**Robotic lawn mower for gardens up to 1,400 m²**

**Who and why**
- Home owners who want a cut lawn without weekly work. Many already have our boundary wire and dock.
- 30,000 a year, on our own component and assembly lines. Tooling is written off over three years.
- Works cost: €220 at most, without dock.

**Work**
- Keeps 1,400 m² cut, on slopes up to 20°. When stopped on a slope, it stays put.
- Runs 90 minutes per charge, at 50 W average from 18 V.
- Cuts at least 200 mm wide.
- Cutting height at least 30 to 55 mm, in six or more held settings, set without tools.

**Size and mass**
- At most 700 x 460 x 290 mm, to pass under garden furniture.
- At most 10 kg; one person carries it.

**Must fit**
- Our boundary wire.
- Our dock, 21 V and 2 A. Its tongue is 70 mm wide and 12 mm high, centred 170 mm above the ground, and stands free for 80 mm. Two sprung pins on its end, 66 mm apart, need faces upright within 5°. The mower may arrive 5 mm off in height and 2 mm sideways.

**Safety**
- To IEC 60335-2-107.
- Turns away from obstacles.
- Blades at rest within 2 s of a stop command or of being lifted.

**Loads to survive**
- 200 N against the nose; 200 N on the stop control.
- 90 N at the carrying point.
- 4.5 N m at each driven wheel.
- 3 N m on any knob; 30 N on any lid.

**Environment**
- Outdoors all season: sun, rain, wet clippings, hosing down. IP45.

---

**What the lawn asks of the drive**

I allow 8.85 kg, or 87 N. On 20° the slope pulls with 87 x sin 20° = 30 N, and I take a tenth of the wheel load, 8 N, for rolling in grass. With wheels of 105 mm radius, two driven wheels need 38 x 0.105 / 2 = 2.0 N m each. A 36 mm planetary gearmotor gives 2.45 N m at 35 rpm and 4.5 N m at its peak. That is 0.38 m/s.

A 220 mm cut at that speed sweeps about 300 m² an hour. A full charge at 2 A takes at least 2.2 hours. With four runs of 90 minutes a day the mower sweeps some 1,800 m², over a quarter more than the lawn. What random travel inside the wire misses on one day, the next days can catch, so it needs no costly positioning.

**Why the disc sits ahead of the axle**

Two large wheels behind steer by their difference in speed, and two casters carry the nose. Four driven wheels would add two gearmotors of 525 g, with their cost, and would scrub the turf in every turn.

A disc on the axle line would shorten the mower. But even at 460 mm width, two 49 mm tyres and a 238 mm blade shield leave 62 mm a side, so gearmotors 97 mm long would reach in over the shield. At the highest cut its ribs rise to 87.5 mm, just above the gearmotors' undersides, and leave no room for a floor between them. So the disc stands 185 mm ahead of the axle, and the battery lies between the wheels, where its weight helps them grip.

At 4.5 N m the flat of the 8 mm shaft sees about 100 MPa at its edge, too much for a moulded wheel. A sintered stainless hexagon, 15 mm across flats, takes that and passes about 10 MPa to the PP-GF30 wheel. A 688 bearing in the motor flange supports the shaft beside the wheel.

**Light blades that give way**

A rigid bar would hit a stone with the inertia of the whole rotor. Three stainless blades of 35 x 18 x 0.6 mm swing on shoulder screws instead. Each weighs about 2.6 g. At 3,000 rpm, with its mass 92 mm out, it pulls with 0.0026 x 314² x 0.092 = 24 N, which holds it out for grass and lets it fold on a stone. Both long edges are ground, so the disc can turn either way.

A 57 mm brushless motor drives the disc directly. The shield's skirt reaches 6 mm below the blades, except for a mouth of about 150 mm at the front that lets the grass in behind comb and casters.

**Height by one turn of a dial**

A motor for the height would cost money on every mower for a setting that is changed a few times a season. The €220 decides for a hand dial. A screw of 5 mm pitch would need eight turns for the 40 mm of travel, and the user could not read the setting from the knob. A cam with 45 mm lead covers 25 to 65 mm in 320°, with nine notches of 5 mm.

The cutting unit weighs about 9 N. I allow 12 N on the cam, which turns it back with 12 x 0.045 / 2π = 0.086 N m. A sprung ball holds it with about 0.2 N m.

The motor cup slides on four keys in an acetal drum. At the lowest cut 49 mm of key is engaged. Its play of 0.25 mm then tilts the disc by 1.1 mm across the cut.

A bellows closes the gap round the cup. Full travel moves 0.36 l of air, which passes a membrane over ten slots in the chassis floor.

**Bumps, lifting and the stop**

The shell floats on four rubber posts. It gives 4 mm to any side before its sleeves meet collars on the chassis, and a magnet over Hall sensors reports the push. The carrying grip is therefore part of the chassis; on the shell, the mower would hang from rubber.

Each caster stem slides down 12 mm when the nose is lifted. Its spring gives 3.7 N loaded and 2.0 N dropped. A magnet in the stem leaves its sensor, and the caster counts as hanging at 9 mm. Two hanging casters cut the blades in hardware.

The stop is a hinged bar 106 mm wide, so it cannot wedge wherever the hand lands. At the end of its swing, runners lie flat on the deck and take the blow. It acts by a magnet through the closed deck, so no shaft needs a seal there.

**A dry box under a loose coat**

Chassis and deck form the sealed box, with a 3 mm rubber cord squeezed a quarter between them. Shell, trim and bonnet need not be tight. The dock's tongue enters a recess in the nose, with two brass faces 8 mm wide and 20 mm high.

**Tools that pay back over 90,000 mowers**

A €60,000 mould costs €0.67 per mower. A thermoformed shell would save tooling, but would need its openings trimmed and its bosses fitted on every piece. So these pieces are injection moulded:
- ASA for shell, trim and bonnet, which stand in the sun; tough PP for the bumper.
- PP-GF30 for chassis, motor cup and wheels; PC-ABS for the deck.
- Acetal for guide drum, cam and caster bushes.

Walls are mostly 2.5 to 3 mm, with 1° of draft on the chassis, and edges where mould halves shut on each other lean about 3.5°. Caster forks, contacts and blades are stamped, stems and axles cold headed, and the disc hub turned.

**Battery, boards and looms**

Ten 18650 cells give 18 V and 4.4 Ah, or 79 Wh; at 50 W that is 1.58 h. Five in series suit the dock's 21 V.

The main board stands across the rear. Looms run in saddles along both sides of the cutting unit, and the blade motor's cable has a loop for the height travel. The motor drivers' logic stays on 5 V after a stop, so that they can short their windings and brake. A mechanical brake on each wheel would add cost to every mower, so I left it out; the slope asks for it after all.

**Putting it together and taking it apart**

Switch, sockets and membrane go into the chassis first. The cutting unit drops in from above, then shield and disc follow from below. Drives, casters and main board come next, then seal and deck, dial and lid, battery and wheels. The finished shell goes on last, and its charging lead plugs in from below.

Blades change with one screw each. The battery comes out downward behind six screws.

**Check against the brief**

Five changes named below are still missing from the model and hold up its release: the brakes for wheels and disc, the lift sensors for the tail, the larger cells and the UV-stabilised grades.

- Lawn of 1,400 m²: to be tested. The swept area suffices, but evenness depends on random travel.
- Climbing 20°: to be tested, for torque and for grip on wet grass. At 8.85 kg it takes 2.0 of 2.45 N m, but at the permitted 10 kg 2.0 x 10 / 8.85 = 2.26 N m, which is close for a guessed rolling drag.
- Staying put on a slope: missed. With shorted windings the mower may creep at up to about 10 mm/s, the price of leaving out brakes. Each gearmotor needs a brake that a spring closes when power goes. Only 7 mm is free beside the battery's bay, so the wheels must move apart; the brake's torque and length have to be worked out.
- 90 minutes: missed as the pack ages. A new, full pack lasts 95 minutes at 50 W, but the diode in the charging path keeps it a little below 21 V, and ageing takes more. Cells of 3.0 Ah must go in: 18 x 6.0 / 50 = 2.16 h, or 130 minutes, for a charge of three hours and a dearer pack, above the 100 Wh that ship under eased rules. Whether the 40 minutes to spare cover both ageing and the current that holds three brakes open is to be checked.
- Cut: met, 220 mm wide for the 200 asked, 25 to 65 mm high for 30 to 55, and nine settings for six, set by hand and held by the ball's 0.2 N m against 0.086.
- Size: met as modelled, 625 x 410 x 257 mm of 700 x 460 x 290 mm; the brakes need more width and height, of which 50 and 33 mm are left. Mass: 8.85 kg as modelled; whether the changes keep within the remaining 1.15 kg is to be checked.
- Dock: met. The recess is 25 mm high at its back, for a 12 mm tongue that strays 5 mm each way, and at least 76 mm wide, for 70 mm that stray 2 mm. Its upright contacts lie 63 mm behind the nose, within the tongue's free 80 mm; they stand 66 mm apart, and their 8 x 20 mm catch the pins at either limit.
- Boundary wire and obstacle sensing: to be tested.
- Blades at rest in 2 s: missed by estimate, with about 60 rpm left. Lift detection at the casters adds 0.2 s; a lift by the tail is left to the tilt sensor, which must allow 20° and so misses a low one. The blade motor needs a spring-closed brake that stops the disc well within 1.8 s; only about 2 mm is free above the motor at the highest cut, so cam, dial and lid must rise to make room. The drive wheels cannot drop, so sensors in the grip and at the shell's tail must cut the blades in hardware; a test must show that no hold escapes both.
- Nose, stop, grip, wheel, knob and lid loads: to be tested as assemblies.
- IEC 60335-2-107 and IP45: to be tested. The shield's open mouth is the place to probe first.
- Sun and wet clippings: not shown. Bumper, deck, lid, charging liner and wheels are not of ASA and need UV-stabilised grades, which the model doesn't name yet; a season's mowing must show that clippings don't clog shield or casters.
- Cost: not costed. Hand-set height and random travel serve it; the five changes add to it. The sum, with them, must be worked out against the €220 before release.
- The disc sinks slowly. Its 9 N, less about 3 N from the bellows, on 90 cm² gives 0.67 kPa, and at that pressure the membrane needs some five seconds for the full travel.
- The sensor magnets must be grade N45; N35 is too weak for the stop's field window.

design.py (build123d, millimetres) builds the pieces and their assembly, and ends with product, the parts list, where each made piece names the folder of its shop programs. Its other words: bodies: what moves as one, the first standing still; joins: how the copies of a body hold; joints: a tree, each at 0 in the pose drawn; holds_by: the pair that keeps a setting, or hand, or load; lifted: off the floor for this move; flexible: thin and springy; stops: copies that meet at the end of a range; followers: pushed along until they touch; rolls: how it runs on the floor; springs: their two ends; cables: drawn only; order: each copy with the way it comes from, and how far; show: about six seconds of the product at work; along: threaded on before the wire is fixed; slings: cloth or cord fast to two bodies; yearly: how many are made in a year; spec: the ratings, loads, sizes and flows of such a product; drives: what moves each axis; tools: tool points with their payload. Part 1 of 3:

FILE: design.py
"""Robotic lawn mower for 1,400 m2. The nose points to -y; the origin lies on the ground under the middle of the rear axle."""
import math
from functools import cache

from build123d import *


WALL = 3                        # shell, chassis and deck
SKIN = 2.5                      # trim, bonnet, lid and small mouldings
PLAY = 0.4                      # between mouldings that lie side by side
DRAFT = 1
SHUT_OFF = 3.5                  # the lean of an edge along which the halves of a mould shut on each other
CORNER, SKIN_CORNER, ROOT = 1.5, 1.2, 0.7       # radii of inside corners: between walls, between skins, and at the roots of ribs
BOSS_D, PILOT_D, PILOT_L, CLEAR_D, SEAT = 8, 3.1, 12, 4.4, 3        # for 3.9 x 13 thread-forming screws; SEAT: what lies under the head
SMALL_BOSS_D, SMALL_PILOT_D, SMALL_PILOT_L = 6.4, 2.3, 10           # for 2.9 x 9.5
BOARD_T = 1.6

# Outer form. A ring lists the corners of its left half from the nose back: x, y, z, and how far the corner's blend reaches.
SEAM_Z = 77
SEAM = [(60, -491, 50), (173, -443, 32), (178, -290, 60), (195, -100, 1)]
TOP_Y, TOP_Z, TOP_SLOPE = -390, 212, 0.108          # the plane in which trim and bonnet meet
CABIN = [[(42, -496, 40, 12), (144, -435, 40, 32), (154, -250, 40, 60), (163, -85, 40, 6)],
         [(63, -456, 197, 10), (130, -410, 170, 24), (143, -247, 203, 60), (158, -85, 233, 6)],
         [(60, -451, 202, 10), (125, -406, 178, 24), (138, -247, 210, 60), (153, -88, 240, 6)],
         [(44, -401, None, 12), (84, -393, None, 18), (99, -250, None, 60), (116, -92, None, 6)]]
TRIM_LIP, TRIM_TIP_Y = 3, -455.5
FLANK = [[(60, -492, 40, 50), (174, -444, 40, 32), (179, -290, 40, 60), (195, -112, 40, 6)],
         [(60, -490, 83, 50), (173, -442, 83, 32), (178, -290, 85, 60), (194, -112, 86, 6)],
         [(58, -476, 103, 50), (167, -430, 103, 30), (171, -290, 105, 60), (190, -112, 108, 6)],
         [(55, -453, 141, 50), (159, -403, 141, 20), (167, -285, 160, 60), (184, -112, 184, 6)],
         [(45, -425, 168, 40), (121, -385, 174, 14), (133, -285, 194, 50), (146, -118, 220, 6)],
         [(30, -400, None, 15), (70, -370, None, 10), (90, -285, None, 40), (110, -124, None, 6)]]
FLANK_DROP = 17                                     # its last ring lies this far under the top plane
FRONT_SCOOP = [(-520, 92, 1), (-442, 101, 4), (-379, 195, 1), (-379, 250, 1), (-520, 250, 1)]      # y, z
SCOOP_WALL = (163, 0.07, 0.025)                     # x of the side scoop's wall at its rear lower corner, its taper toward the nose and upward
SCOOP_IN = [(-118, 120, 1), (-188, 118, 5), (-262, 190, 1), (-258, 245, 1), (-118, 245, 1)]
SCOOP_OUT = [(-118, 102, 1), (-222, 96, 5), (-342, 182, 1), (-346, 245, 1), (-118, 245, 1)]
HOLLOW_WALL = (169.5, 0.07, 0.05)                   # the sunken panel in the flank, like SCOOP_WALL; its front edge is a flat bevel, so that it draws
HOLLOW_IN = [(-280, 96, 1), (-389, 96, 4), (-381, 205, 1), (-280, 205, 1)]
HOLLOW_OUT = [(-100, 70, 1), (-536, 66, 4), (-547, 205, 1), (-100, 205, 1)]
CHIN = [[(52, -490, 60, 26), (112, -467, 60, 6), (112, -445, 60, 6)], [(48, -488, 86, 22), (94, -474, 86, 6), (94, -445, 86, 6)], [(24, -479, 113, 11), (48, -475, 113, 6), (48, -445, 113, 6)]]
BROW = [[(66, -452, 190, 6), (64, -420, 190, 20)], [(44, -447, 210, 6), (42, -432, 210, 6)]]
# Wheel arches and tail: sections at x, each y, z
TAIL = [(207, [(-130, 20, 6), (-127, 160, 36), (-97, 229, 20), (-20, 232, 50), (62, 228, 10), (108, 198, 20), (122, 150, 20), (126, 20, 6)]),
        (162, [(-137, 20, 6), (-132, 175, 36), (-116, 241, 22), (-20, 259, 60), (66, 250, 8), (110, 214, 20), (127, 150, 20), (131, 20, 6)]),
        (112, [(-137, 20, 6), (-132, 175, 36), (-114, 242, 22), (-30, 253, 60), (66, 243, 8), (112, 220, 20), (129, 150, 20), (133, 20, 6)]),
        (88, [(-137, 20, 6), (-132, 175, 36), (-112, 236, 22), (-30, 244, 60), (76, 241, 12), (116, 231, 18), (130, 150, 20), (134, 20, 6)])]
TAIL_PLAN = [(201, -150, 6), (201, 45, 70), (177, 150, 6)]
ARCH = [(-125, 20, 1), (-117, 160, 36), (-92, 226, 20), (-20, 230, 50), (58, 226, 10), (98, 194, 20), (112, 155, 10), (170, 132, 1), (173, 20, 1)]      # its front edge leans over 3 degrees, for the mould's shut-off
ARCH_X = 145
WELL, WELL_Z = [(67, -248, 14), (77, -166, 6), (92, -152, 6), (102, -95, 20), (101, -5, 30), (83, 72, 26)], 213
WELL_FLARE = [[(82, -106, 232, 2), (95, -36, 232, 2), (88, -4, 232, 2)], [(108, -122, 270, 2), (140, -30, 270, 2), (108, 28, 270, 2)]]      # facets on the arches, beside the lid
BONNET = [(77, -391, 20), (91, -290, 50), (100, -183, 5), (94, -158, 5), (108, -104, 1)]
BONNET_END_Y = -163
TRIM_END = [(160, -121), (100, -100)]
TRIM_NOTCH = [(57, -470, 1), (50, -438, 12)]
BONNET_ROWS = [(-405, 45, 3), (-320, 51, 5), (-245, 56, 5.5), (-140, 62, 5)]      # y, x of the crease, its height over the top plane
TRIM_SCREWS = [(122, -150, 215), (110, -245, 203), (92, -372, 186)]                 # x, y, z of the boss's end
BONNET_SCREWS = [(68, -272, 210), (52, -368, 200)]
# Charging port
PORT = [(44, 150, 6), (52, 178, 6), (51, 191, 5)]                                   # x, z of the bezel
NOSE_Y, NOSE_Z, NOSE_SLOPE = -465.5, 150, 0.255                                     # the nose's flat front
PORT_FACET = (1, 0.33, 192)                                                         # the sunken facet round the bezel: its depth at NOSE_Z, its slope and its top
PORT_BACK_Y, PORT_TAB = -429, (14, -416, 179)
CONTACT_X, CONTACT_W, CONTACT_T, CONTACT_Z, CONTACT_TAIL, CONTACT_SCREW_Y = 33, 8, 0.8, (160, 180), 12, 7.5
# Bumper: heights of its rings, and how far each lies inside the seam at the nose and at the side
BUMPER, BUMPER_WALL = [(10, 16, 10), (57, 11.5, 1.5), (67, -1.2, -1.2), (84, -1.8, -1.8)], 3
SKIRT_Z, COMB_Z, TOOTH_Z = 35, 54, 31
SKIRT_EDGE = [(-112, 95, 1), (-116, SKIRT_Z - 5, 3), (-136, SKIRT_Z - 5, 2), (-144, SKIRT_Z, 2), (-346, SKIRT_Z, 3), (-358, 22, 4), (-402, 21, 2), (-405, 38, 3), (-426, 41, 6), (-442, COMB_Z, 3), (-520, COMB_Z, 1)]      # its rear end leans by SHUT_OFF
TEETH = [(14, -478, 1), (43, -476, 7), (71, -471, 15), (100, -461, 22), (126, -450, 23)]      # x, y of the front face, turn
BUMPER_SCREWS, BUMPER_TIES = [(172, -160), (120, -444), (30, -477)], [(24, 0), (11, -26), (0, -20)]      # and the way from each to the wall
BUMPER_BEAM = [(30, -477), (62, -472), (92, -460), (120, -444)]

# Drive wheels: z is the axle, 0 the outer face
WHEEL_R, WHEEL_W, WHEEL_X, AXLE_Z = 105, 50, 205, 105
TYRE_R, RIM_R, FACE_R, FACE_DEPTH, FACE_WALL = 95, 92, 75.5, 15, 2
LUGS, LUG_FIRST, LUG_ROOT, LUG_TIP, SPOKES = 18, 14.5, 8, 6, 6
HOOK_W, BARB = 10, 0.8
HEX_AF, HEX_L, SHAFT_D, SHAFT_FLAT = 15, 20, 8, 3
# Gearmotor, 36 mm planetary, and its flange: z is the axle, 0 the chassis's pad
PAD_X, GEAR_D, GEAR_L, GEAR_PILOT, GEAR_PCD = 143, 36, 97, 22, 28
FLANGE_W, FLANGE_T, FLANGE_PITCH, WINDOW_D, NOSE_L = 56, 4, 22, 42, 17

# Chassis and deck
CHASSIS = [(108, -404, 26), (108, -338, 8), (94, -316, 8), (94, -112, 12), (132, -72, 10), (132, 52, 6), (108, 64, 6), (108, 98, 12)]
RIM_Z, FLOOR_Z, SUMP_Z, SUMP_Y = 146, 90, 58, -62
GROOVE_W, GROOVE_Z, LIP_W, CORD_D = 3.8, 141, 6.2, 3
RIM_SCREWS = [(66, -414), (118, -360), (104, -252), (104, -150), (142, -48), (142, 42), (56, 108)]
POSTS, POST_D, POST_L = [(123, -292), (135, 90)], 16, 40
BUMP_TRAVEL, POST_COLLAR = 4, (19.6, 10)                                            # the shell gives this far to any side; then its sleeves meet the collars round the posts' feet
GRIP, GRIP_Y, GRIP_Z = 100, 131, 121                                                # the carrying grip in the tail: its clear width, its back and its lower edge
BAY, BAY_Y, BAY_Z = (71.2, 99.2), 10, 103
BATTERY, COVER, GASKET_T = (68, 96, 39), (114, 118), 1.7
COVER_SCREWS = [(48, -32), (48, 10), (48, 52)]
SWITCH_AT, VENT_AT, CHARGE_AT, SOCKET_Y = (85, 48), (-88, -39), (0, -384), -29
VENT, VENT_SLOT, VENT_SLOTS, VENT_PITCH = (64, 30, 0.3), (3.5, 24), 10, 6           # the membrane, and the grille under it, pass the air that the bellows moves
BATTERY_PLUG, BATTERY_SOCKET = (16, 6, 12), (22, 10, 14)
SADDLES = [(76, -130, 132), (76, -240, 132)]                                        # where the looms are pinched, beside the cutting unit
DECK_Z, TERRACE_Z, CONSOLE_Z = 166, 204, 224
TERRACE = [(66, -246, 14), (74, -120, 6)]
CONSOLE = [(77, -136, 8), (80, 64, 20)]
# Boards
MAIN_BOARD, MAIN_Y, MAIN_Z = (160, 80), 82, 118                                     # size, its back, its middle
MAIN_HOLES = [(x, y) for x in (-75, 0, 75) for y in (-35, 35)]
MAIN_PLUGS = {"right wheel": (-58.75, 25), "front": (-35, 25), "display": (-9.25, 25), "blade": (33, 25), "left wheel": (60.25, 25), "battery": (14, 7), "switch": (40, 7), "charge": (70, 7)}
FRONT_PLUG, PANEL_PLUGS = (-24, -11), {"main": (-40.5, 41.25), "rain": (24, 75.5), "keypad": (0, -2)}
HOLDER_FOOT = (93, 77, 73)
FRONT_BOARD, FRONT_Y, FRONT_Z = (184, 36), -372, 152
FRONT_HOLES = [(x, y) for x in (-46, 46) for y in (-13, 13)]
PANEL_BOARD, PANEL_Y, PANEL_Z = (100, 170), -42, 210
PANEL_HOLES = [(x, y) for x in (-45, 45) for y in (-80, 0, 80)]
KEYPAD, KEYPAD_Y, DISPLAY, DISPLAY_Y, TAIL_SLOT_Y = (92, 84, 0.8), -88, (36, 20), -106, -54
RAIN_AT = (9, 58)

# Cutting unit, at its middle height of 45 mm
CUTTER_Y, CUT_Z, CUT_TRAVEL, CUT_D = -185, 45, 40, 220
BLADE, BLADE_PIVOT_R, BLADE_HOLE, BLADE_BEVEL = (35, 18, 0.6), 85, 6.3, 20
DISC_R, DISC_Z, DISC_T = 95, 46.2, 3
HUB_Z, HUB_FLANGE, HUB_BOSS, HUB_PCD, HUB_SET_Z, HUB_PILOT = 58, (40, 6), (18, 14), 28, 10, (14, 2.5)
CUP_R, CUP_Z, CUP_TOP, CUP_FLOOR, CUP_WALL, CUT_SPARE = 41, 74, 174.7, 3, 3.3, 0.6  # the cup's own stop lies CUT_SPARE beyond the dial's
MOTOR_D, MOTOR_L, MOTOR_PILOT, MOTOR_PCD = 57, 45, 25, 38
SHIELD_R, SHIELD_PCD, SHIELD_SKIRT, SHIELD_MOUTH = 119, 71, 6, 140                  # the skirt reaches this far under the blades, but for the mouth that lets the grass in
POCKET_R, POCKET_Z, CUFF_R = 63, 120, 51.3
DRUM_R, DRUM_FOOT, DRUM_Z, DRUM_TOP, DRUM_PCD = 42.6, 106, 121.9, 198.3, 144       # the guide drum: its bore under the roof, the ends of its staves, the underside of its flange
KEYS, KEY_R, KEY_Z, KEY_PLAY = (3.6, 12.4), 46.5, 88, 0.25                          # widths of the cup's keys at the sides, and at front and rear
CAM_R, CAM_Z, DIAL_TURN, FOLLOWER_D, FOLLOWER_Z = (27, 30.4), 141.2, 320, 5, 169.5
DIAL_R, DIAL_Z, DIAL_TOP, DIAL_STEPS, SPINDLE_D, SPINDLE_TOP = 39, 211, 228, 9, 16, 221
DETENT_R, DETENT_Z, BALL_D = 30, 215.5, 5
# Casters
CASTER_AT, CASTER_R, CASTER_W, TRAIL, CASTER_DROP = (82, -372), 35, 28, 22, 12
FORK_T, FORK_GAP, FORK_Z, FORK_BEND = 2.5, 30, 78, 2.5
STEM_D, STEM_TOP, BUSH_Z, BUSH, BUSH_FLANGE = 8, 145, (84, 126), (8.2, 11, 14), (14.6, 1.5)      # the bushes' outer faces; their bore, outside and length
TOWER_TOP, TOWER_WEB_Z = 130, 110
# Lid and stop bar
LID, LID_Z, LID_SLOPE = [(53, -238, 6), (61, -22, 12)], 239.5, 0.043
LID_WINGS = [(45, -163, 3), (80, -149, 4), (83, -99, 3), (91, -93, 3), (94, -31, 6), (45, -26, 3)]
HINGE_Y, HINGE_Z, HINGE_X, HINGE_BORE, LID_OPEN = -232, 231, 56, 3.6, 140
LID_LIP = (40, 12)
LID_MAGNET_Y, LABEL_Y, LABEL_T = -35, -165, 0.2
LABEL = [(43, -62, 7), (46, 38, 4), (28, 74, 4)]
STOP, STOP_Y, STOP_Z, STOP_TOP = (106, 35), 25, 235, 257
STOP_PIVOT_Y, STOP_SWING, STOP_ARM, STOP_PIN = 28, 8, (20, 32), (4.6, 7)            # it pivots behind its middle, on two arms with a pin each
STOP_SPRING_X, STOP_SCREW_X, FRAME_TOP = 34, 69, 240
# Magnets, all of NdFeB grade N45, face their sensors with the north pole: 7 mT with the stop bar up and 14 pressed, 14 with the lid shut; 66 with a caster loaded, 5.6 at 9 mm of drop, where it counts as hanging, and 3 at 12
MAGNET, LIFT_MAGNET, MAGNET_SEAT, MAGNET_BOSS, BUMP_MAGNET_Z = (8, 5), (5, 5), 8.15, 11.6, 169


# ---------------------------------------------------------------- forms that many pieces share

X, Y, Z = Vector(1, 0, 0), Vector(0, 1, 0), Vector(0, 0, 1)
CUT = Mode.SUBTRACT


def tan(degrees):
    return math.tan(math.radians(degrees))


def polar(radius, degrees):
    return radius * math.cos(math.radians(degrees)), radius * math.sin(math.radians(degrees))


def both(half):
    """The left half's corners or places, and their mirror images."""
    return [*half, *((-p[0], *p[1:]) for p in reversed(half))]


def level(plan, z):
    return [(x, y, z, blend) for x, y, blend in plan]


def top_z(y):
    return TOP_Z + TOP_SLOPE * (y - TOP_Y)


def outline(corners):
    """A closed wire through corners (point, blend); each is rounded by an arc that starts the blend's length before it."""
    arcs = []
    for k, (p, blend) in enumerate(corners):
        a, b = corners[k - 1][0] - p, corners[(k + 1) % len(corners)][0] - p
        blend = min(blend, 0.48 * a.length, 0.48 * b.length)
        arcs.append((p + a.normalized() * blend, p, p + b.normalized() * blend))
    edges = []
    for k, (a, p, b) in enumerate(arcs):
        edges += [Edge.make_tangent_arc(a, p - a, b), Edge.make_line(b, arcs[(k + 1) % len(arcs)][0])]
    return Wire(edges)


def area_normal(points):
    return sum((a.cross(b) for a, b in zip(points, points[1:] + points[:1])), Vector()).normalized()


def meeting(normals):
    """The shortest move that takes a corner one unit along the normal of each face that meets there."""
    a, b, c = (sum((n * n.dot(axis) for n in normals), axis * 1e-4) for axis in (X, Y, Z))
    total = sum(normals, Vector())
    return Vector(total.dot(b.cross(c)), total.dot(c.cross(a)), total.dot(a.cross(b))) / a.dot(b.cross(c))


def inset(rings, wall, ends=True):
    """The rings of a lofted body, moved inward so that every face lies wall behind the old one."""
    grid = [[Vector(*p[:3]) for p in ring] for ring in rings]
    hand = math.copysign(1, area_normal(grid[0]).dot(grid[1][0] - grid[0][0]))
    out = []
    for i, ring in enumerate(grid):
        out.append([])
        for j, p in enumerate(ring):
            along = [p - ring[j - 1], ring[(j + 1) % len(ring)] - p]
            across = [(grid[k][j] - p) * (k - i) for k in (i - 1, i + 1) if 0 <= k < len(grid)]
            normals = [a.cross(b).normalized() * hand for a in along for b in across]
            move = meeting(normals) * -wall
            if len(across) == 1:
                cap = area_normal(ring) * hand * (1 if i == 0 else -1)
                move += across[0] * ((wall * ends - move.dot(cap)) / across[0].dot(cap))
            out[-1].append((p + move, max(rings[i][j][3] + move.dot(along[0].normalized()), 0.5)))
    return out


def lofted(rings, wall=0, ruled=True):
    """A solid through rings of corners (x, y, z, blend); with wall, the room inside it."""
    return Solid.make_loft([outline(ring) for ring in inset(rings, wall)], ruled)


def grown(plan, by):
    """A plan (x, y, blend), larger all round."""
    return [(p.X, p.Y, blend) for p, blend in inset([level(plan, 0), level(plan, 1)], -by, False)[0]]


def rectangle(width, length, radius, x=0, y=0):
    return [(x + i * width / 2, y + j * length / 2, radius) for i, j in ((1, -1), (1, 1), (-1, 1), (-1, -1))]


def prism(plan, z0, z1, draft=DRAFT, on=Plane.XY):
    """A plan (x, y, blend) at z0, drawn to z1; it narrows on the way by the draft."""
    first, last = ([(Vector(x, y, z), r) for x, y, r in ring] for ring, z in ((plan, z0), (grown(plan, -abs(z1 - z0) * tan(draft)), z1)))
    if draft:
        return on * Solid.make_loft([outline(first), outline(last)], True)
    return on * Solid.extrude(Face(outline(first)), (0, 0, z1 - z0))


def peg(at, d, length, way=Z, draft=0.5):
    """A pin, boss or hole of diameter d at its root; it narrows along its way by the draft."""
    way = Vector(way) * math.copysign(1, length)
    root = Plane(at, z_dir=way)
    if draft:
        return Solid.make_cone(d / 2, d / 2 - abs(length) * tan(draft), abs(length), root)
    return Solid.make_cylinder(d / 2, abs(length), root)


def boss(at, length, way=Z, d=BOSS_D):
    """A boss whose free end lies at `at`; it widens toward its root."""
    return peg(at, d, length, way, -0.5)


def hole(at, d, length, way=Z):
    return peg(at, d, length, way, 0)


def pilot(at, way=Z, length=PILOT_L, d=PILOT_D):
    """The cored hole for a thread-forming screw."""
    return peg(at, d, length, way)


def hung_boss(at, length, form, d=BOSS_D - 0.6, bore=PILOT_D):
    """A boss under a sloping wall, cored right up to it."""
    return common(less(boss(at, length, Z, d), peg(at, bore, length + 1)), form)


def tube(r0, r1, z0, z1, draft=0.5):
    """A ring wall with its root at z0, drafted inside and out."""
    taper = abs(z1 - z0) * tan(draft)
    return turned([(r0, z0), (r1, z0), (r1 - taper, z1), (r0 + taper, z1)])


def rib(a, b, z0, z1, thick=1.8, draft=0.5, on=Plane.XY):
    """A drafted rib from a to b in plan, with its root at z0."""
    a, b = Vector(*a), Vector(*b)
    way = (b - a).normalized()
    side, wires = way.cross(Z), []
    for z, taper in ((z0, 0), (z1, abs(z1 - z0) * tan(draft))):
        u, v = way * taper, side * (thick / 2 - taper)
        wires.append(Wire.make_polygon([p + Z * z for p in (a + u - v, b - u - v, b - u + v, a + u + v)]))
    return on * Solid.make_loft(wires, True)


def block(x0, x1, y0, y1, z0, z1):
    return Solid.make_box(abs(x1 - x0), abs(y1 - y0), abs(z1 - z0), Plane((min(x0, x1), min(y0, y1), min(z0, z1))))


def below(z):
    return block(-400, 400, -700, 400, z - 400, z)


def above(z):
    return block(-400, 400, -700, 400, z, z + 400)


def turned(profile):
    """A solid of revolution about z from its section: corners (r, z), or (r, z, radius) where they are rounded."""
    section = Face(Wire.make_polygon([(r, 0, z) for r, z, *_ in profile]))
    for r, z, radius in (p for p in profile if len(p) > 2):
        section = section.fillet_2d(radius, [section.vertices().sort_by_distance((r, 0, z))[0]])
    return Solid.revolve(section, 360, Axis.Z)


def corners(shape, inside=True, least=30):
    """The edges at which two faces meet in an inside (or outside) corner, turning by that many degrees at least."""
    seen, found = {}, ShapeList()
    for face in shape.faces():
        for edge in face.edges():
            if edge in seen and edge.length > 1e-3:
                a, b = face.normal_at(edge @ 0.5), seen[edge].normal_at(edge @ 0.5)
                if a.get_angle(b) > least and (a.cross(b).dot(edge % 0.5) < 0) == inside:
                    found.append(edge)
            seen[edge] = face
    return found


def between(edges, z0, z1):
    """Those of the edges that lie wholly between two heights."""
    return ShapeList(e for e in edges if all(z0 - 0.01 < (e @ t).Z < z1 + 0.01 for t in (0, 0.5, 1)))


def at_level(edges, *heights):
    return ShapeList(e for z in heights for e in between(edges, z, z))


def pair(solid):
    return [solid, solid.mirror(Plane.YZ)]


def around(solid, count, first=0):
    return [solid.rotate(Axis.Z, first + 360 * k / count) for k in range(count)]


def at_cutter(solid):
    return solid.translate((0, CUTTER_Y, 0))


def joined(first, *others):
    return one(first.fuse(*others))


def one(result):
    """The result of a boolean as a single shape."""
    solids = (Compound(result) if isinstance(result, list) else result).solids()
    return solids[0] if len(solids) == 1 else Compound(solids)


def less(first, *others):
    return one(first.cut(*others))


def common(first, other):
    return one(first & other)


FRONT = Plane((0, 0, 0), x_dir=X, z_dir=-Y)         # plans in x and z, drawn toward the nose


# ---------------------------------------------------------------- shell, trim, bonnet, bumper and charging port

SHELL_IN = SKIN + PLAY          # the shell lies this far under the trim's outer face
POST_TOP = RIM_Z + POST_L
ARCH_LIP, SHOULDER = (175, -130), (-120, -65)       # x and y beyond which an arch's lip lies; y between which trim, well and arch run together


def rings_of(halves, drop=0):
    return [both([(x, y, top_z(y) - drop if z is None else z, r) for x, y, z, r in ring]) for ring in halves]


def scoop(plane, inner, outer, wall):
    """A hollow in the flank, from its outline on a slightly slanted wall to its outline outside the body."""
    (x, taper, lean), (y0, z0, _) = plane, inner[0]
    return lofted([[(x + taper * (y - y0) - lean * (z - z0), y, z, r) for y, z, r in inner], [(TAIL[0][0], y, z, r) for y, z, r in outer]], -wall)


def flank(wall):
    """The flared lower body, with its scoops at the front corners and ahead of the wheels, and the sunken panel between them."""
    front = lofted([[(x, y, z, r) for y, z, r in FRONT_SCOOP] for x in (-220, 220)], -wall)
    body = less(lofted(rings_of(FLANK, FLANK_DROP), wall), front, *pair(scoop(SCOOP_WALL, SCOOP_IN, SCOOP_OUT, wall)))
    return less(body, *pair(scoop(HOLLOW_WALL, HOLLOW_IN, HOLLOW_OUT, wall)))


def trim_zone(by, z0, draft):
    """All that lies ahead of the trim's rear edge."""
    return prism(grown(both([(TRIM_END[0][0], -520, 1), (*TRIM_END[0], 3), (*TRIM_END[1], 1)]), by), z0, 275, draft)


def tail(wall):
    """Both wheel arches and the tail between them."""
    sections = [[(x, y, z, r) for y, z, r in ring] for x, ring in both(TAIL[::-1])[len(TAIL):] + TAIL[::-1]]
    body = common(lofted(sections, wall), prism(grown(both(TAIL_PLAN), -wall), 30, 275, 0.6))
    return less(body, trim_zone(wall - 0.5, 212 - wall, -DRAFT))


def arches():
    return pair(lofted([[(x + (z - SEAM_Z) * tan(SHUT_OFF), y, z, r) for y, z, r in ARCH] for x in (ARCH_X, 240)]))


def well(by, z0=WELL_Z):
    return prism(grown(both(WELL), by - 0.5), z0, 275, -DRAFT)


def port_plan(by):
    return grown(both(PORT), by)


def port_window():
    return prism(port_plan(-4.2), 442, 530, -DRAFT, FRONT)


def facet_y(z):
    return NOSE_Y + PORT_FACET[0] + PORT_FACET[1] * (z - NOSE_Z)


def port_facet(wall):
    """All that lies ahead of the facet, which runs out downward and widens up to the brow; inside, it goes on up to the roof."""
    low, top = NOSE_Z - 24, PORT_FACET[2] + 4 * wall
    section = [(facet_y(low), low, 0.5), (facet_y(top), top, 0.5), (-560, top + 6, 1), (-560, low - 2, 1)]
    return lofted([[(x, y, z, r) for y, z, r in section] for x in (-90, 90)], -wall)


def grip_notch():
    """The tail leaves the chassis's grip free."""
    half, low, top = GRIP / 2 + WALL + BUMP_TRAVEL + 2, 60, RIM_Z + 7
    return prism(both([(half + (top - low) * tan(SHUT_OFF), low, 1), (half, top, 6)]), -170, -112, 0, FRONT)


def post_sleeve(x, y):
    """It hangs round a rubber post, and is the shell's stop."""
    r = POST_COLLAR[0] / 2 + BUMP_TRAVEL
    return tube(r, r + 1.7, RIM_Z + 4, 250, -0.5).translate((x, y, 0))


@cache
def shell_form(wall):
    """The shell's outer body, or what lies wall inside it, with the well and the cups in which the bosses of trim and bonnet stand."""
    body = joined(lofted(rings_of(CABIN), SHELL_IN + wall), flank(wall), tail(wall), lofted(rings_of(CHIN), wall))
    cups = [peg((x, y, z - wall), BOSS_D + 2.4 + 2 * wall, 34, Z, -2) for x, y, z in both(TRIM_SCREWS + BONNET_SCREWS)]
    return less(less(body, lofted(rings_of(WELL_FLARE), -wall), port_facet(wall)), well(wall), *cups)


def shell_room():
    """The shell's inside, rounded where the lips of the arches, the wall of the well and the screw cups meet the roof."""
    room = shell_form(WALL)
    places = [(e, abs((e @ 0.5).X), (e @ 0.5).Y, (e @ 0.5).Z) for e in corners(room, False, 45)]
    lips = [e for e, x, y, z in places if x > ARCH_LIP[0] and y > ARCH_LIP[1] and z > SEAM_Z]
    roof = [e for e, x, y, z in places if x < ARCH_X and y > TOP_Y and z > POST_TOP and not (x > WELL[3][0] and SHOULDER[0] < y < SHOULDER[1])]
    return room.fillet(CORNER, lips + roof)


def make_shell():
    middle = shell_form(WALL / 2)
    with BuildPart() as shell:
        add(less(shell_form(0), shell_room(), below(SEAM_Z)))
        add([*arches(), port_window(), grip_notch()], mode=CUT)
        add([common(post_sleeve(x, y), middle) for x, y in both(POSTS)])
        add([hung_boss(at, 45, middle) for at in both([PORT_TAB, *((x, y, SEAM_Z) for x, y in BUMPER_SCREWS)])])
        add([t for (x, y), (dx, dy) in zip(BUMPER_SCREWS, BUMPER_TIES) for t in pair(common(rib((x + dx / 10, y + dy / 10), (x + dx, y + dy), 118, SEAM_Z + 3, 2.3), middle))])
        add([*(hung_boss((x, y, POST_TOP), 60, middle, 10.5, 5.9) for x, y in both(POSTS)), hung_boss((0, FRONT_Y, BUMP_MAGNET_Z), 50, middle, MAGNET_BOSS, 7.2)])
        add([hole((x, y, z + 1), CLEAR_D, -5) for x, y, z in both(TRIM_SCREWS + BONNET_SCREWS)], mode=CUT)
        add([*(hole((x, y, POST_TOP), 6, 9) for x, y in both(POSTS)), hole((0, FRONT_Y, BUMP_MAGNET_Z), MAGNET_SEAT, MAGNET[1])], mode=CUT)       # seats of the M5 inserts and the bump magnet
    return shell.part


@cache
def trim_form(wall):
    return joined(lofted(rings_of(CABIN), wall), lofted(rings_of(BROW), wall))


def under_trim():
    """All below the trim's lower edge."""
    edge = rings_of(CABIN)[1]
    plan = [(x, y, r) for x, y, _, r in edge]
    wide, narrow = ([(x, y, p[2] - TRIM_LIP, r) for (x, y, r), p in zip(grown(plan, by), edge)] for by in (5, -8))
    return lofted([level(grown(plan, 60), 120), wide, narrow, level(grown(plan, -14), 160)])


def bonnet_zone(by):
    return prism(grown(both([*BONNET, (BONNET[-1][0] + 2, -60, 1)]), by), 180, 275, 0)


def make_trim():
    with BuildPart() as trim:
        add(less(trim_form(0), trim_form(SKIN), under_trim()))
        add(trim_zone(-1, 150, 0), mode=Mode.INTERSECT)
        add([bonnet_zone(0), prism(both(TRIM_NOTCH), 170, 240, 0), block(-90, 90, -480, TRIM_TIP_Y, 170, 240)], mode=CUT)
        add([hung_boss(at, 30, trim_form(SKIN / 2)) for at in both(TRIM_SCREWS)])
    return trim.part


@cache
def bonnet_form(wall):
    """The bonnet rises from the trim to two creases; a shallow crowned panel lies between them."""
    rings = [both([(125, y, 170, 1), (125, y, top_z(y) - 0.1, 1), (92, y, top_z(y) + 0.3, 8), (x, y, top_z(y) + h, 1), (x - 4, y, top_z(y) + h - 1.8, 1), (18, y, top_z(y) + h - 0.8, 12)])
             for y, x, h in BONNET_ROWS]
    return lofted(rings, ruled=False).translate((0, 0, -wall))


def make_bonnet():
    with BuildPart() as bonnet:
        add(less(common(bonnet_form(0), bonnet_zone(-PLAY)), bonnet_form(SKIN)))
        add([prism(both(WELL), 200, 275, 0), block(-150, 150, BONNET_END_Y, 0, 150, 275)], mode=CUT)
        add([hung_boss(at, 30, bonnet_form(SKIN / 2)) for at in both(BONNET_SCREWS)])
    return bonnet.part


@cache
def bumper_form(wall):
    """A bead under the seam, and a skirt that tucks in, most at the nose."""
    plan, rings = both(SEAM), []
    for z, nose, side in BUMPER:
        a, b = grown(plan, -nose), grown(plan, -side)
        rings.append(both([(*a[0][:2], z, a[0][2]), (b[1][0], a[1][1], z, b[1][2]), *level(b[2:4], z)]))
    return lofted(rings, wall)


def under_bumper():
    return prism([*SKIRT_EDGE, (-520, 0, 1), (-60, 0, 1), (-60, 95, 1)], -250, 250, 0, Plane.YZ)


def bumper_counterbores():
    return [peg((x, y, SEAM_Z - SEAT), 8.4, -50, Z, -0.5) for x, y in both(BUMPER_SCREWS)]


def tooth():
    """A tooth of the comb with the rib behind it; its front face lies about 1 mm behind y = 0."""
    blade = lofted([level(rectangle(4, 2.6, 0.6, 0, 2.6), TOOTH_Z), level(rectangle(18, 3.6, 0.6, 0, 2.5), COMB_Z)])
    return joined(blade, lofted([level(rectangle(1.3, 2, 0.4, 0, 3.4), TOOTH_Z + 1), level(rectangle(1.8, 9, 0.4, 0, 7), COMB_Z)]))


def bumper_beam():
    """An inner wall from boss to boss, tied to the bead by cross ribs."""
    line = [Vector(*p) for p in BUMPER_BEAM]
    walls = [rib((-line[0].X, line[0].Y), line[0], COMB_Z, SEAM_Z - 1, 2.6)]
    for a, b in zip(line, line[1:]):
        walls += pair(rib(a - (b - a).normalized(), b + (b - a).normalized(), COMB_Z, SEAM_Z - 1, 2.6))
    ties = [t for x, y in BUMPER_BEAM[1:-1] for t in pair(rib((x, y), (x + 6, y - 18), COMB_Z, SEAM_Z - 1, 2.2))] + [rib((0, line[0].Y), (0, line[0].Y - 18), COMB_Z, SEAM_Z - 1, 2.2)]
    return [common(r, bumper_form(BUMPER_WALL / 2)) for r in walls + ties]


def make_bumper():
    ties = [rib((x, y), (x + dx, y + dy), 15, SEAM_Z - 2, 3) for (x, y), (dx, dy) in zip(BUMPER_SCREWS, BUMPER_TIES)]
    with BuildPart() as bumper:
        add(less(bumper_form(0), bumper_form(BUMPER_WALL), above(SEAM_Z), under_bumper()))
        add([less(boss((x, y, SEAM_Z), -60, d=13), under_bumper()) for x, y in both(BUMPER_SCREWS)])
        add([less(common(t, bumper_form(BUMPER_WALL / 2)), under_bumper()) for tie in ties for t in pair(tie)])
        add(bumper_beam())
        add([t for x, y, turn in TEETH for t in pair(tooth().rotate(Axis.Z, turn).translate((x, y, 0)))])
        add([*bumper_counterbores(), *(hole((x, y, SEAM_Z), CLEAR_D, -5) for x, y in both(BUMPER_SCREWS))], mode=CUT)
    return bumper.part


def port_ring(by, proud):
    """The port's outline on the sloping nose."""
    return [(x, NOSE_Y + NOSE_SLOPE * (z - NOSE_Z) - proud, z, r) for x, z, r in port_plan(by)]


def port_seat(by):
    """The port's outline on the shell's facet."""
    return [(x, facet_y(z) - 0.1, z, r) for x, z, r in port_plan(by)]


def port_room(wall):
    """The recess that takes the dock's tongue."""
    return lofted([port_ring(wall - 7, 0), [(x, PORT_BACK_Y + wall, z, r) for x, z, r in port_plan(wall - 7.9)]])


CONTACT_SCREWS = [(s * CONTACT_X, PORT_BACK_Y + CONTACT_SCREW_Y, CONTACT_Z[0] + CONTACT_T) for s in (1, -1)]


def contact_slots():
    return [prism(rectangle(CONTACT_W + 0.6, 2.2, 0.3, x, z - 0.3), -PORT_BACK_Y - SKIN, 2 - PORT_BACK_Y, 0, FRONT) for x, _, z in CONTACT_SCREWS]


def liner_holes():
    return [*(pilot(at, Z, 11, SMALL_PILOT_D) for at in CONTACT_SCREWS), *(hole((x, y, z + 1), CLEAR_D, -5) for x, y, z in both([PORT_TAB]))]


def make_charging_liner():
    x, y, z = PORT_TAB
    back = PORT_BACK_Y + SKIN
    with BuildPart() as liner:
        add(lofted([port_seat(0), port_ring(-0.8, 2.6)]))                                       # bezel
        add(port_room(SKIN))
        add([prism(rectangle(SMALL_BOSS_D, 13, 1, a, c + 6.5), -back, -b - SMALL_BOSS_D / 2, 0.5, FRONT) for a, b, c in CONTACT_SCREWS])      # the contacts' tails are screwed under these blocks
        add(pair(prism(rectangle(14, SEAT, 0.5, x, z - SEAT / 2), -back + 1, -y - 6.5, 0.5, FRONT)))  # tabs under the shell's bosses
        add([port_room(0), lofted([port_ring(-7, 0), port_ring(-3, 3)])], mode=CUT)
        add([*contact_slots(), *liner_holes()], mode=CUT)
    return liner.part


CONTACT_BEND = 0.8


def make_charging_contact():
    """The bare face lies on the liner's back wall (y = 0); the tail passes through it, and one screw behind the wall holds it and the lead's ring terminal."""
    t, r, height = CONTACT_T, CONTACT_BEND, CONTACT_Z[1] - CONTACT_Z[0]
    with BuildPart() as contact:
        with BuildSketch(Plane.YZ) as section:
            Polygon((-t, 0), (CONTACT_TAIL, 0), (CONTACT_TAIL, t), (0, t), (0, height), (-t, height), align=None)
            fillet(section.vertices().sort_by_distance((0, t))[0], r)
            fillet(section.vertices().sort_by_distance((-t, 0))[0], r + t)
        extrude(amount=CONTACT_W / 2, both=True)
        add(hole((0, CONTACT_SCREW_Y, -1), 3.2, 3), mode=CUT)
    return contact.part


# ---------------------------------------------------------------- drive wheels

WEB_Z = -FACE_DEPTH - SEAT                      # the back of the wheel's web
HUB_END = WHEEL_X + WEB_Z - HEX_L - PAD_X       # the shaft's shoulder, from the pad
RIM_BACK = 1 - WHEEL_W
CATCH_Z = WEB_Z - 0.1                           # where the face's hooks catch


def hexagon(across):
    return [(*polar(across / math.sqrt(3), 60 * k), 0.6) for k in range(6)]


def rim_body():
    return peg((0, 0, RIM_BACK), 2 * RIM_R, -RIM_BACK)


def wheel_well(by):
    """The face lies in it. Its back keeps a square edge, under which the hooks catch."""
    well = peg((0, 0, -FACE_DEPTH - by), 2 * (FACE_R + 0.4 + by), FACE_DEPTH + 5, Z, -0.5)
    return well if by else well.fillet(CORNER, at_level(well.edges(), -FACE_DEPTH))


def wheel_back():
    """The hollow back of the wheel, to the middle of its walls."""
    return less(peg((0, 0, RIM_BACK - 1), 2 * RIM_R - WALL, 1 - RIM_BACK - SEAT / 2), wheel_well(SEAT / 2))


def make_wheel():
    with BuildPart() as wheel:
        add(rim_body())
        add(less(peg((0, 0, RIM_BACK - 1), 2 * (RIM_R - WALL), -RIM_BACK + 1 - SEAT), wheel_well(SEAT)), mode=CUT)
        add(peg((0, 0, WEB_Z + 1), HEX_AF + 8, -HEX_L - 1))                                     # hub
        fillet(corners(wheel.part), CORNER)
        add(around(rib((9, 0), (RIM_R - 1.8, 0), -2, WEB_Z - 16, 2.2), 2 * SPOKES, 15))
        add(wheel_well(0), mode=CUT)
        fillet(corners(wheel.part), ROOT)
        add([prism(hexagon(HEX_AF + 0.1), WEB_Z, WEB_Z - HEX_L - 1, -0.5), hole((0, 0, 0), 4.5, -25)], mode=CUT)
        add([Solid.make_torus(r, 0.8, Plane((0, 0, 0.1))) for r in (80, 85)], mode=CUT)         # rings on the side wall
        add(around(common(tube(FACE_R - 3.6, FACE_R + 0.2, WEB_Z - 0.5, CORNER - FACE_DEPTH, 0), block(0, 90, -HOOK_W / 2 - 0.3, HOOK_W / 2 + 0.3, -30, 0)), SPOKES), mode=CUT)
    return wheel.part


def make_tyre():
    """Two rows of lugs, half a pitch apart, on a thin band."""
    mid = -WHEEL_W / 2

    def lug(end):
        section = lambda z, top, thin: [(r, s * (w - thin) / 2, z, 0.8) for r, s, w in ((TYRE_R - 2, -1, LUG_ROOT), (top, -1, LUG_TIP), (top, 1, LUG_TIP), (TYRE_R - 2, 1, LUG_ROOT))]
        return lofted([section(mid, WHEEL_R, 0), section(end, WHEEL_R - 0.5, 0.6)])

    with BuildPart() as tyre:
        with BuildSketch(Plane.XZ):
            Polygon((RIM_R - 2, RIM_BACK), (TYRE_R - 0.6, RIM_BACK), (TYRE_R, mid), (TYRE_R - 0.6, -2.5), (TYRE_R - 2.2, 0), (RIM_R - 2, 0), align=None)
        revolve(axis=Axis.Z)
        add(around(lug(-1), LUGS, LUG_FIRST) + around(lug(RIM_BACK + 1), LUGS, LUG_FIRST + 180 / LUGS))
        add(rim_body(), mode=CUT)
    return tyre.part


def face_form(wall):
    """Rim, domed centre and six fluted spokes; the troughs between them run out into the windows."""
    top, foot = -wall, -FACE_DEPTH - 2
    side = wall * 1.15
    dish = [turned([(0, foot), (37 - side, foot), (26 - side, top - 6), (22 - side / 2, top - 2.5), (0, top - 1.5)])]
    if wall < FACE_WALL:
        dish.append(turned([(62 + side, foot), (FACE_R - 0.25, foot), (FACE_R - 0.55, top), (73.5 + side / 2, top)]))
    else:
        dish.append(turned([(62 + side, foot), (FACE_R - 0.5, foot), (FACE_R - 0.5, top - 1)]))
    spoke = lofted([[(r, y, z, 1.2) for y, z in ((-15.5, foot - 4), (15.5, foot - 4), (w, h), (-w, h))] for r, w, h in ((14, 6, -7), (36, 7.5, -2.5), (FACE_R + 6, 8.5, -0.4))], wall)
    return common(joined(*dish, *around(less(spoke, hole((0, 0, foot - 9), 42, 30), below(foot + 0.5)), SPOKES)), peg((0, 0, foot - 8), 2 * (FACE_R + 0.2 - wall), 30))


def hook_room(r, z):
    """A hook tapers toward its barb, and is a little under HOOK_W wide where it passes the web."""
    return rib((r, 0), (FACE_R + 6, 0), -3, z, HOOK_W + 1, SHUT_OFF)


def make_wheel_face():
    catch = CATCH_Z
    with BuildPart() as face:
        add(less(face_form(0), face_form(FACE_WALL), below(-FACE_DEPTH)))
        add(tube(FACE_R - 2.6, FACE_R + 2, -FACE_DEPTH - 1, -5, 0), mode=CUT)                   # the skirt is short, so that the hooks can bend
        flute = lofted([[(r, y, z, 0.4) for y, z in ((-0.8, h - d), (0.8, h - d), (5, h + 2), (-5, h + 2))] for r, h, d in ((27, -4.3, 0.2), (37, -2.4, 0.9), (70, -0.9, 0.7))])
        add(around(flute, SPOKES), mode=CUT)
        hook = turned([(FACE_R - 1.9, -4), (FACE_R - 0.1, -4), (FACE_R + 0.1, catch), (FACE_R + BARB, catch), (FACE_R + BARB, catch - 0.6), (FACE_R - 0.6, catch - 4), (FACE_R - 1.6, catch - 4)])
        add(around(common(hook, hook_room(0, -30)), SPOKES))
    return face.part


def make_wheel_hub():
    """A sintered hexagon with a D-shaped bore."""
    with BuildPart() as hub:
        with BuildSketch() as section:
            RegularPolygon(HEX_AF / 2, 6, major_radius=False)
            fillet(section.vertices(), 1.5)
        extrude(amount=HEX_L)
        add(less(hole((0, 0, 0), SHAFT_D + 0.1, HEX_L), block(SHAFT_FLAT + 0.05, 9, -9, 9, -1, 30)), mode=CUT)
    return hub.part


FLANGE_HOLES = [(i * FLANGE_PITCH, j * FLANGE_PITCH) for i in (-1, 1) for j in (-1, 1)]
SEAL_WASHER = (3.05, 6, 1)
GEAR_HOLES = [polar(GEAR_PCD / 2, 90 * k) for k in range(4)]
OUTPUT_BEARING_Z, OUTPUT_SEAT = 8, 15.95


def make_motor_flange():
    with BuildPart() as flange:
        add(prism(rectangle(FLANGE_W, FLANGE_W, 6), 0, FLANGE_T))
        add([peg((0, 0, FLANGE_T), 21.6, NOSE_L - FLANGE_T), tube(GEAR_D / 2 + 0.2, WINDOW_D / 2 - 0.15, 0, -3)])
        add(around(rib((9.5, 0), (24, 0), FLANGE_T, FLANGE_T + 7, 2.2), 4, 45))
        add([hole((0, 0, 0), GEAR_PILOT + 0.1, 1.7), peg((0, 0, OUTPUT_BEARING_Z), 13.6, -OUTPUT_BEARING_Z, Z, -0.5)], mode=CUT)
        add([hole((0, 0, OUTPUT_BEARING_Z), OUTPUT_SEAT, 12), peg((0, 0, NOSE_L), 17, -0.5, Z, 45)], mode=CUT)      # seat of the 688 bearing and the 8 x 16 lip seal, bored to size
        add(tube(21.4, 24.1, 0, 1.5, 0), mode=CUT)                                             # groove of the O-ring
        add([hole((x, y, -1), CLEAR_D, 8) for x, y in FLANGE_HOLES] + [hole((x, y, -1), 3.4, 8) for x, y in GEAR_HOLES], mode=CUT)
    return flange.part


def make_gearmotor_case():
    with BuildPart() as case:
        with BuildSketch(Plane.XZ):
            r = GEAR_D / 2
            Polygon((4.05, 1.5), (GEAR_PILOT / 2, 1.5), (GEAR_PILOT / 2, 0), (r - 0.5, 0), (r, -0.5), (r, -44), (r - 1, -44), (r - 1, -46), (r, -46), (r, 10 - GEAR_L), (r - 0.6, 10 - GEAR_L),
                    (r - 0.6, 1 - GEAR_L), (r - 1.6, -GEAR_L), (0, -GEAR_L), (0, -14), (4.05, -14), align=None)
        revolve(axis=Axis.Z)
        add([hole((x, y, 0), 3, -8) for x, y in GEAR_HOLES], mode=CUT)
    return case.part


SHAFT_END = HUB_END + HEX_L - 0.5


def make_gearmotor_shaft():
    with BuildPart() as shaft:
        add(turned([(0, -14), (SHAFT_D / 2, -14), (SHAFT_D / 2, SHAFT_END - 0.4), (SHAFT_D / 2 - 0.4, SHAFT_END), (0, SHAFT_END)]))
        add([block(SHAFT_FLAT, 9, -9, 9, HUB_END, 60), hole((0, 0, SHAFT_END), 4, -14)], mode=CUT)
    return shaft.part


# ---------------------------------------------------------------- casters

CASTER_AXLE_L = FORK_GAP + 2 * FORK_T + 0.3
STEM_CLIP_Z = BUSH_Z[1] + CASTER_DROP
STEM_TIP = FORK_Z - 10.5
FORK_SIDE = [(-12, FORK_Z + 5), (-12, FORK_Z - 14), (TRAIL - 9, CASTER_R - 11), (TRAIL + 14, CASTER_R - 11), (TRAIL + 14, CASTER_R + 8), (14, FORK_Z - 14), (14, FORK_Z + 5)]      # y, z
FORK_CORNER = 7


def make_caster_wheel():
    r, w, hub = CASTER_R, CASTER_W / 2, FORK_GAP / 2 - 0.3
    with BuildPart() as wheel:
        with BuildSketch(Plane.XZ):
            with BuildLine():
                Polyline((r - 1.5, w), (r - 3.2, w), (r - 3.4, 1.5), (7.4, 1.5), (7, hub), (4.7, hub), (4.25, hub - 0.5), (4.1, 0), (4.25, 0.5 - hub), (4.7, -hub), (7, -hub), (7.4, -1.5), (r - 3.4, -1.5), (r - 3.2, -w), (r - 1.5, -w))
                ThreePointArc((r - 1.5, -w), (r, 0), (r - 1.5, w))
            make_face()
        revolve(axis=Axis.Z)
        add([b for s in (-1, 1) for b in around(rib((6, 0), (r - 2.4, 0), s, s * (w - 3), 1.8), 6)])
    return wheel.part


def make_caster_fork():
    outer, inner = FORK_GAP / 2 + FORK_T, FORK_GAP / 2
    with BuildPart() as fork:
        with BuildSketch(Plane.XZ) as section:
            Polygon((-outer, 0), (-inner, 0), (-inner, FORK_Z - FORK_T), (inner, FORK_Z - FORK_T), (inner, 0), (outer, 0), (outer, FORK_Z), (-outer, FORK_Z), align=None)
            fillet(section.vertices().group_by(Axis.Y)[1], FORK_BEND)
            fillet(section.vertices().group_by(Axis.Y)[-1], FORK_BEND + FORK_T)
        extrude(amount=60, both=True)
        with BuildSketch(Plane.YZ) as side:
            Polygon(*FORK_SIDE, align=None)
            fillet([v for v in side.vertices() if v.Y < FORK_Z - 20], FORK_CORNER)
            with Locations((TRAIL, CASTER_R)):
                Circle(4.1, mode=CUT)
        extrude(amount=30, both=True, mode=Mode.INTERSECT)
        add(hole((0, 0, FORK_Z), 6.2, -5), mode=CUT)
    return fork.part


def stem_profile(tip=3):
    """M6 end, collar, journal, and the socket of the lift magnet."""
    r = STEM_D / 2 - 0.04
    return [(0, STEM_TIP), (tip - 0.4, STEM_TIP), (tip, STEM_TIP + 0.4), (tip, FORK_Z - 1.5), (3, FORK_Z - 1.2), (3, FORK_Z), (6, FORK_Z), (6, BUSH_Z[0]), (r, BUSH_Z[0]), (r, STEM_TOP - 0.4), (r - 0.4, STEM_TOP),
            (2.55, STEM_TOP), (2.55, STEM_TOP - LIFT_MAGNET[1]), (0, STEM_TOP - LIFT_MAGNET[1])]


def make_caster_stem():
    with BuildPart() as stem:
        with BuildSketch(Plane.XZ):
            Polygon(*[p for p in stem_profile() if not FORK_Z - 2 < p[1] < FORK_Z], align=None)
        revolve(axis=Axis.Z)
        add(tube(3.5, 5, STEM_CLIP_Z, STEM_CLIP_Z + 0.95, 0), mode=CUT)                         # for a DIN 6799 clip, size 7
    return stem.part


BUSH_LAND = 6


def make_caster_bush():
    """The stem turns and slides in two of these, dry, with room for grit; z = 0 is the flange's outer face.
    Its tail is longer than the caster's drop, so that even a loose one stays in its seat, and is pushed home as the caster lands."""
    (bore, outside, length), (flange_d, flange_t) = BUSH, BUSH_FLANGE
    with BuildPart() as bush:
        with BuildSketch(Plane.XZ):
            Polygon((bore / 2 + 0.4, 0), (flange_d / 2, 0), (flange_d / 2, flange_t), (outside / 2, flange_t), (outside / 2, BUSH_LAND), (outside / 2 - 0.3, length),
                    (bore / 2 + 0.2, length), (bore / 2, BUSH_LAND), (bore / 2 + 0.06, 0.4), align=None)
        revolve(axis=Axis.Z)
    return bush.part


AXLE_PROFILE = [(0, -2.5), (5.5, -2.5), (6, -2), (6, 0), (4, 0), (4, CASTER_AXLE_L + 2.5), (3.5, CASTER_AXLE_L + 3), (0, CASTER_AXLE_L + 3)]


def make_caster_axle():
    with BuildPart() as axle:
        with BuildSketch(Plane.XZ):
            Polygon(*AXLE_PROFILE, align=None)
        revolve(axis=Axis.Z)
        add(tube(3.5, 5, CASTER_AXLE_L, CASTER_AXLE_L + 0.95, 0), mode=CUT)                     # for a DIN 6799 clip, size 7
    return axle.part


# ---------------------------------------------------------------- chassis, deck and what they hold

def rim_plan(by):
    return grown(both(CHASSIS), by)


DRUM_SCREWS = [polar(DRUM_PCD / 2, 30 + 60 * k) for k in range(6)]
DRUM_PEGS, PEG_D = both([(DRUM_PCD / 2, 0)]), 3.6
CHARGE_HOLE, PAD_ROOT = 14, 1

@cache
def hull(wall):
    """The chassis's outer body: a shallow tub over the disc, a sump for motors and battery, the battery's bay and the well of the cutting unit."""
    tub = prism(rim_plan(-wall), RIM_Z + 1, SUMP_Z + wall)
    step = prism([(-450, 0, 1), (SUMP_Y + 3 + wall, 0, 1), (SUMP_Y + wall, FLOOR_Z + wall, 4 + wall), (-450, FLOOR_Z + wall, 1)], -200, 200, 0, Plane.YZ)
    bay = prism(grown(rectangle(*BAY, 3, 0, BAY_Y), wall), SUMP_Z - 1, BAY_Z + wall)
    body = less(tub, step, at_cutter(peg((0, 0, FLOOR_Z - 1), 2 * (POCKET_R + wall), POCKET_Z - FLOOR_Z + 1, Z, DRAFT)))
    body = less(body.fillet(CORNER + WALL - wall, between(corners(body, False), SUMP_Z, FLOOR_Z + WALL)), bay.fillet(CORNER + wall, at_level(bay.edges(), BAY_Z + wall)))
    return body.fillet(CORNER, at_level(corners(body, False), SUMP_Z + wall)) if wall == WALL else body       # outside, the bay's mouth stays square for the gasket


def rim_groove():
    return less(prism(rim_plan(GROOVE_W), GROOVE_Z, RIM_Z + 2, -DRAFT), prism(rim_plan(0), GROOVE_Z, RIM_Z + 2))


def lug(x, y, radius, z0, z1):
    """A lug round (x, y) that reaches back to the nearest point of the rim."""
    centre = Vector(x, y, 0)
    foot = outline([(Vector(a, b, 0), r) for a, b, r in rim_plan(GROOVE_W + 1)]).closest_points(centre)[0]
    way = (centre - foot).normalized()
    side, tip = way.cross(Z) * radius, centre + way * radius
    return prism([(p.X, p.Y, r) for p, r in ((foot + side, 0.6), (tip + side, radius), (tip - side, radius), (foot - side, 0.6))], z0, z1)


def caster_tower():
    """A wall that takes the rubber cap, and a tube on a web inside it, with the seat of a bush at each end. The spring stands between the two, under the web."""
    floor, low, top, waist = FLOOR_Z + WALL / 2, BUSH_Z[0] + BUSH_FLANGE[1], BUSH_Z[1] - BUSH_FLANGE[1], TOWER_WEB_Z + WALL / 2
    wall = lambda z: (27.9 / 2 - abs(z - floor) * tan(0.5), z)
    outside = [(0, BUSH_Z[0]), wall(BUSH_Z[0]), (*wall(FLOOR_Z), CORNER), (16, FLOOR_Z), (16, FLOOR_Z + WALL), (*wall(FLOOR_Z + WALL), CORNER), wall(TOWER_TOP), (0, TOWER_TOP)]
    tower = joined(turned(outside), *around(rib((12.5, 0), (20, 0), floor, TOWER_TOP - 12, 2), 4, 45))
    tower = less(tower, peg((0, 0, TOWER_WEB_Z), 22, BUSH_Z[0] - TOWER_WEB_Z, Z, -0.5), peg((0, 0, TOWER_WEB_Z + WALL), 21.6, TOWER_TOP - TOWER_WEB_Z, Z, -0.5))
    tower = joined(tower, *(peg((0, 0, waist), 15.6, z - waist) for z in (low, top)))
    seat, land = BUSH[1] / 2 - 0.05, BUSH_LAND - BUSH_FLANGE[1] + 0.5
    return less(tower, turned([(0, low), (seat, low), (seat, low + land), (seat - 0.2, waist), (seat, top - land), (seat, top), (0, top)]))


def grip():
    """A pocket for four fingers, open downward, behind the rim."""
    plan = lambda wall, front: both([(GRIP / 2 + wall, front, 2), (GRIP / 2 + wall, GRIP_Y - WALL + wall, 2 + wall)])
    pocket = prism(plan(0, CHASSIS[-1][1] - 9), GRIP_Z - 1, RIM_Z - WALL, 0.5)
    return less(prism(plan(WALL, CHASSIS[-1][1] - 2), RIM_Z, GRIP_Z, 0.5), pocket.fillet(CORNER, at_level(pocket.edges(), RIM_Z - WALL)))


def drum_boss_cores():
    """The tall bosses of the guide drum are hollow from below, short of their pilots."""
    return [at_cutter(peg((x, y, FLOOR_Z), 4.8, DRUM_Z - PILOT_L - SKIN - FLOOR_Z, Z, DRAFT)) for x, y in DRUM_SCREWS]


def motor_window():
    return peg((126, 0, AXLE_Z), WINDOW_D - 0.3, PAD_X - 126, X, -0.5)


def vent_slots():
    """The grille in the sump's floor; its slots widen downward."""
    slot = prism(rectangle(*VENT_SLOT, 1, *VENT_AT), SUMP_Z + WALL, SUMP_Z - 1, -DRAFT)
    return [at * slot for at in GridLocations(VENT_PITCH, 0, VENT_SLOTS, 1)]
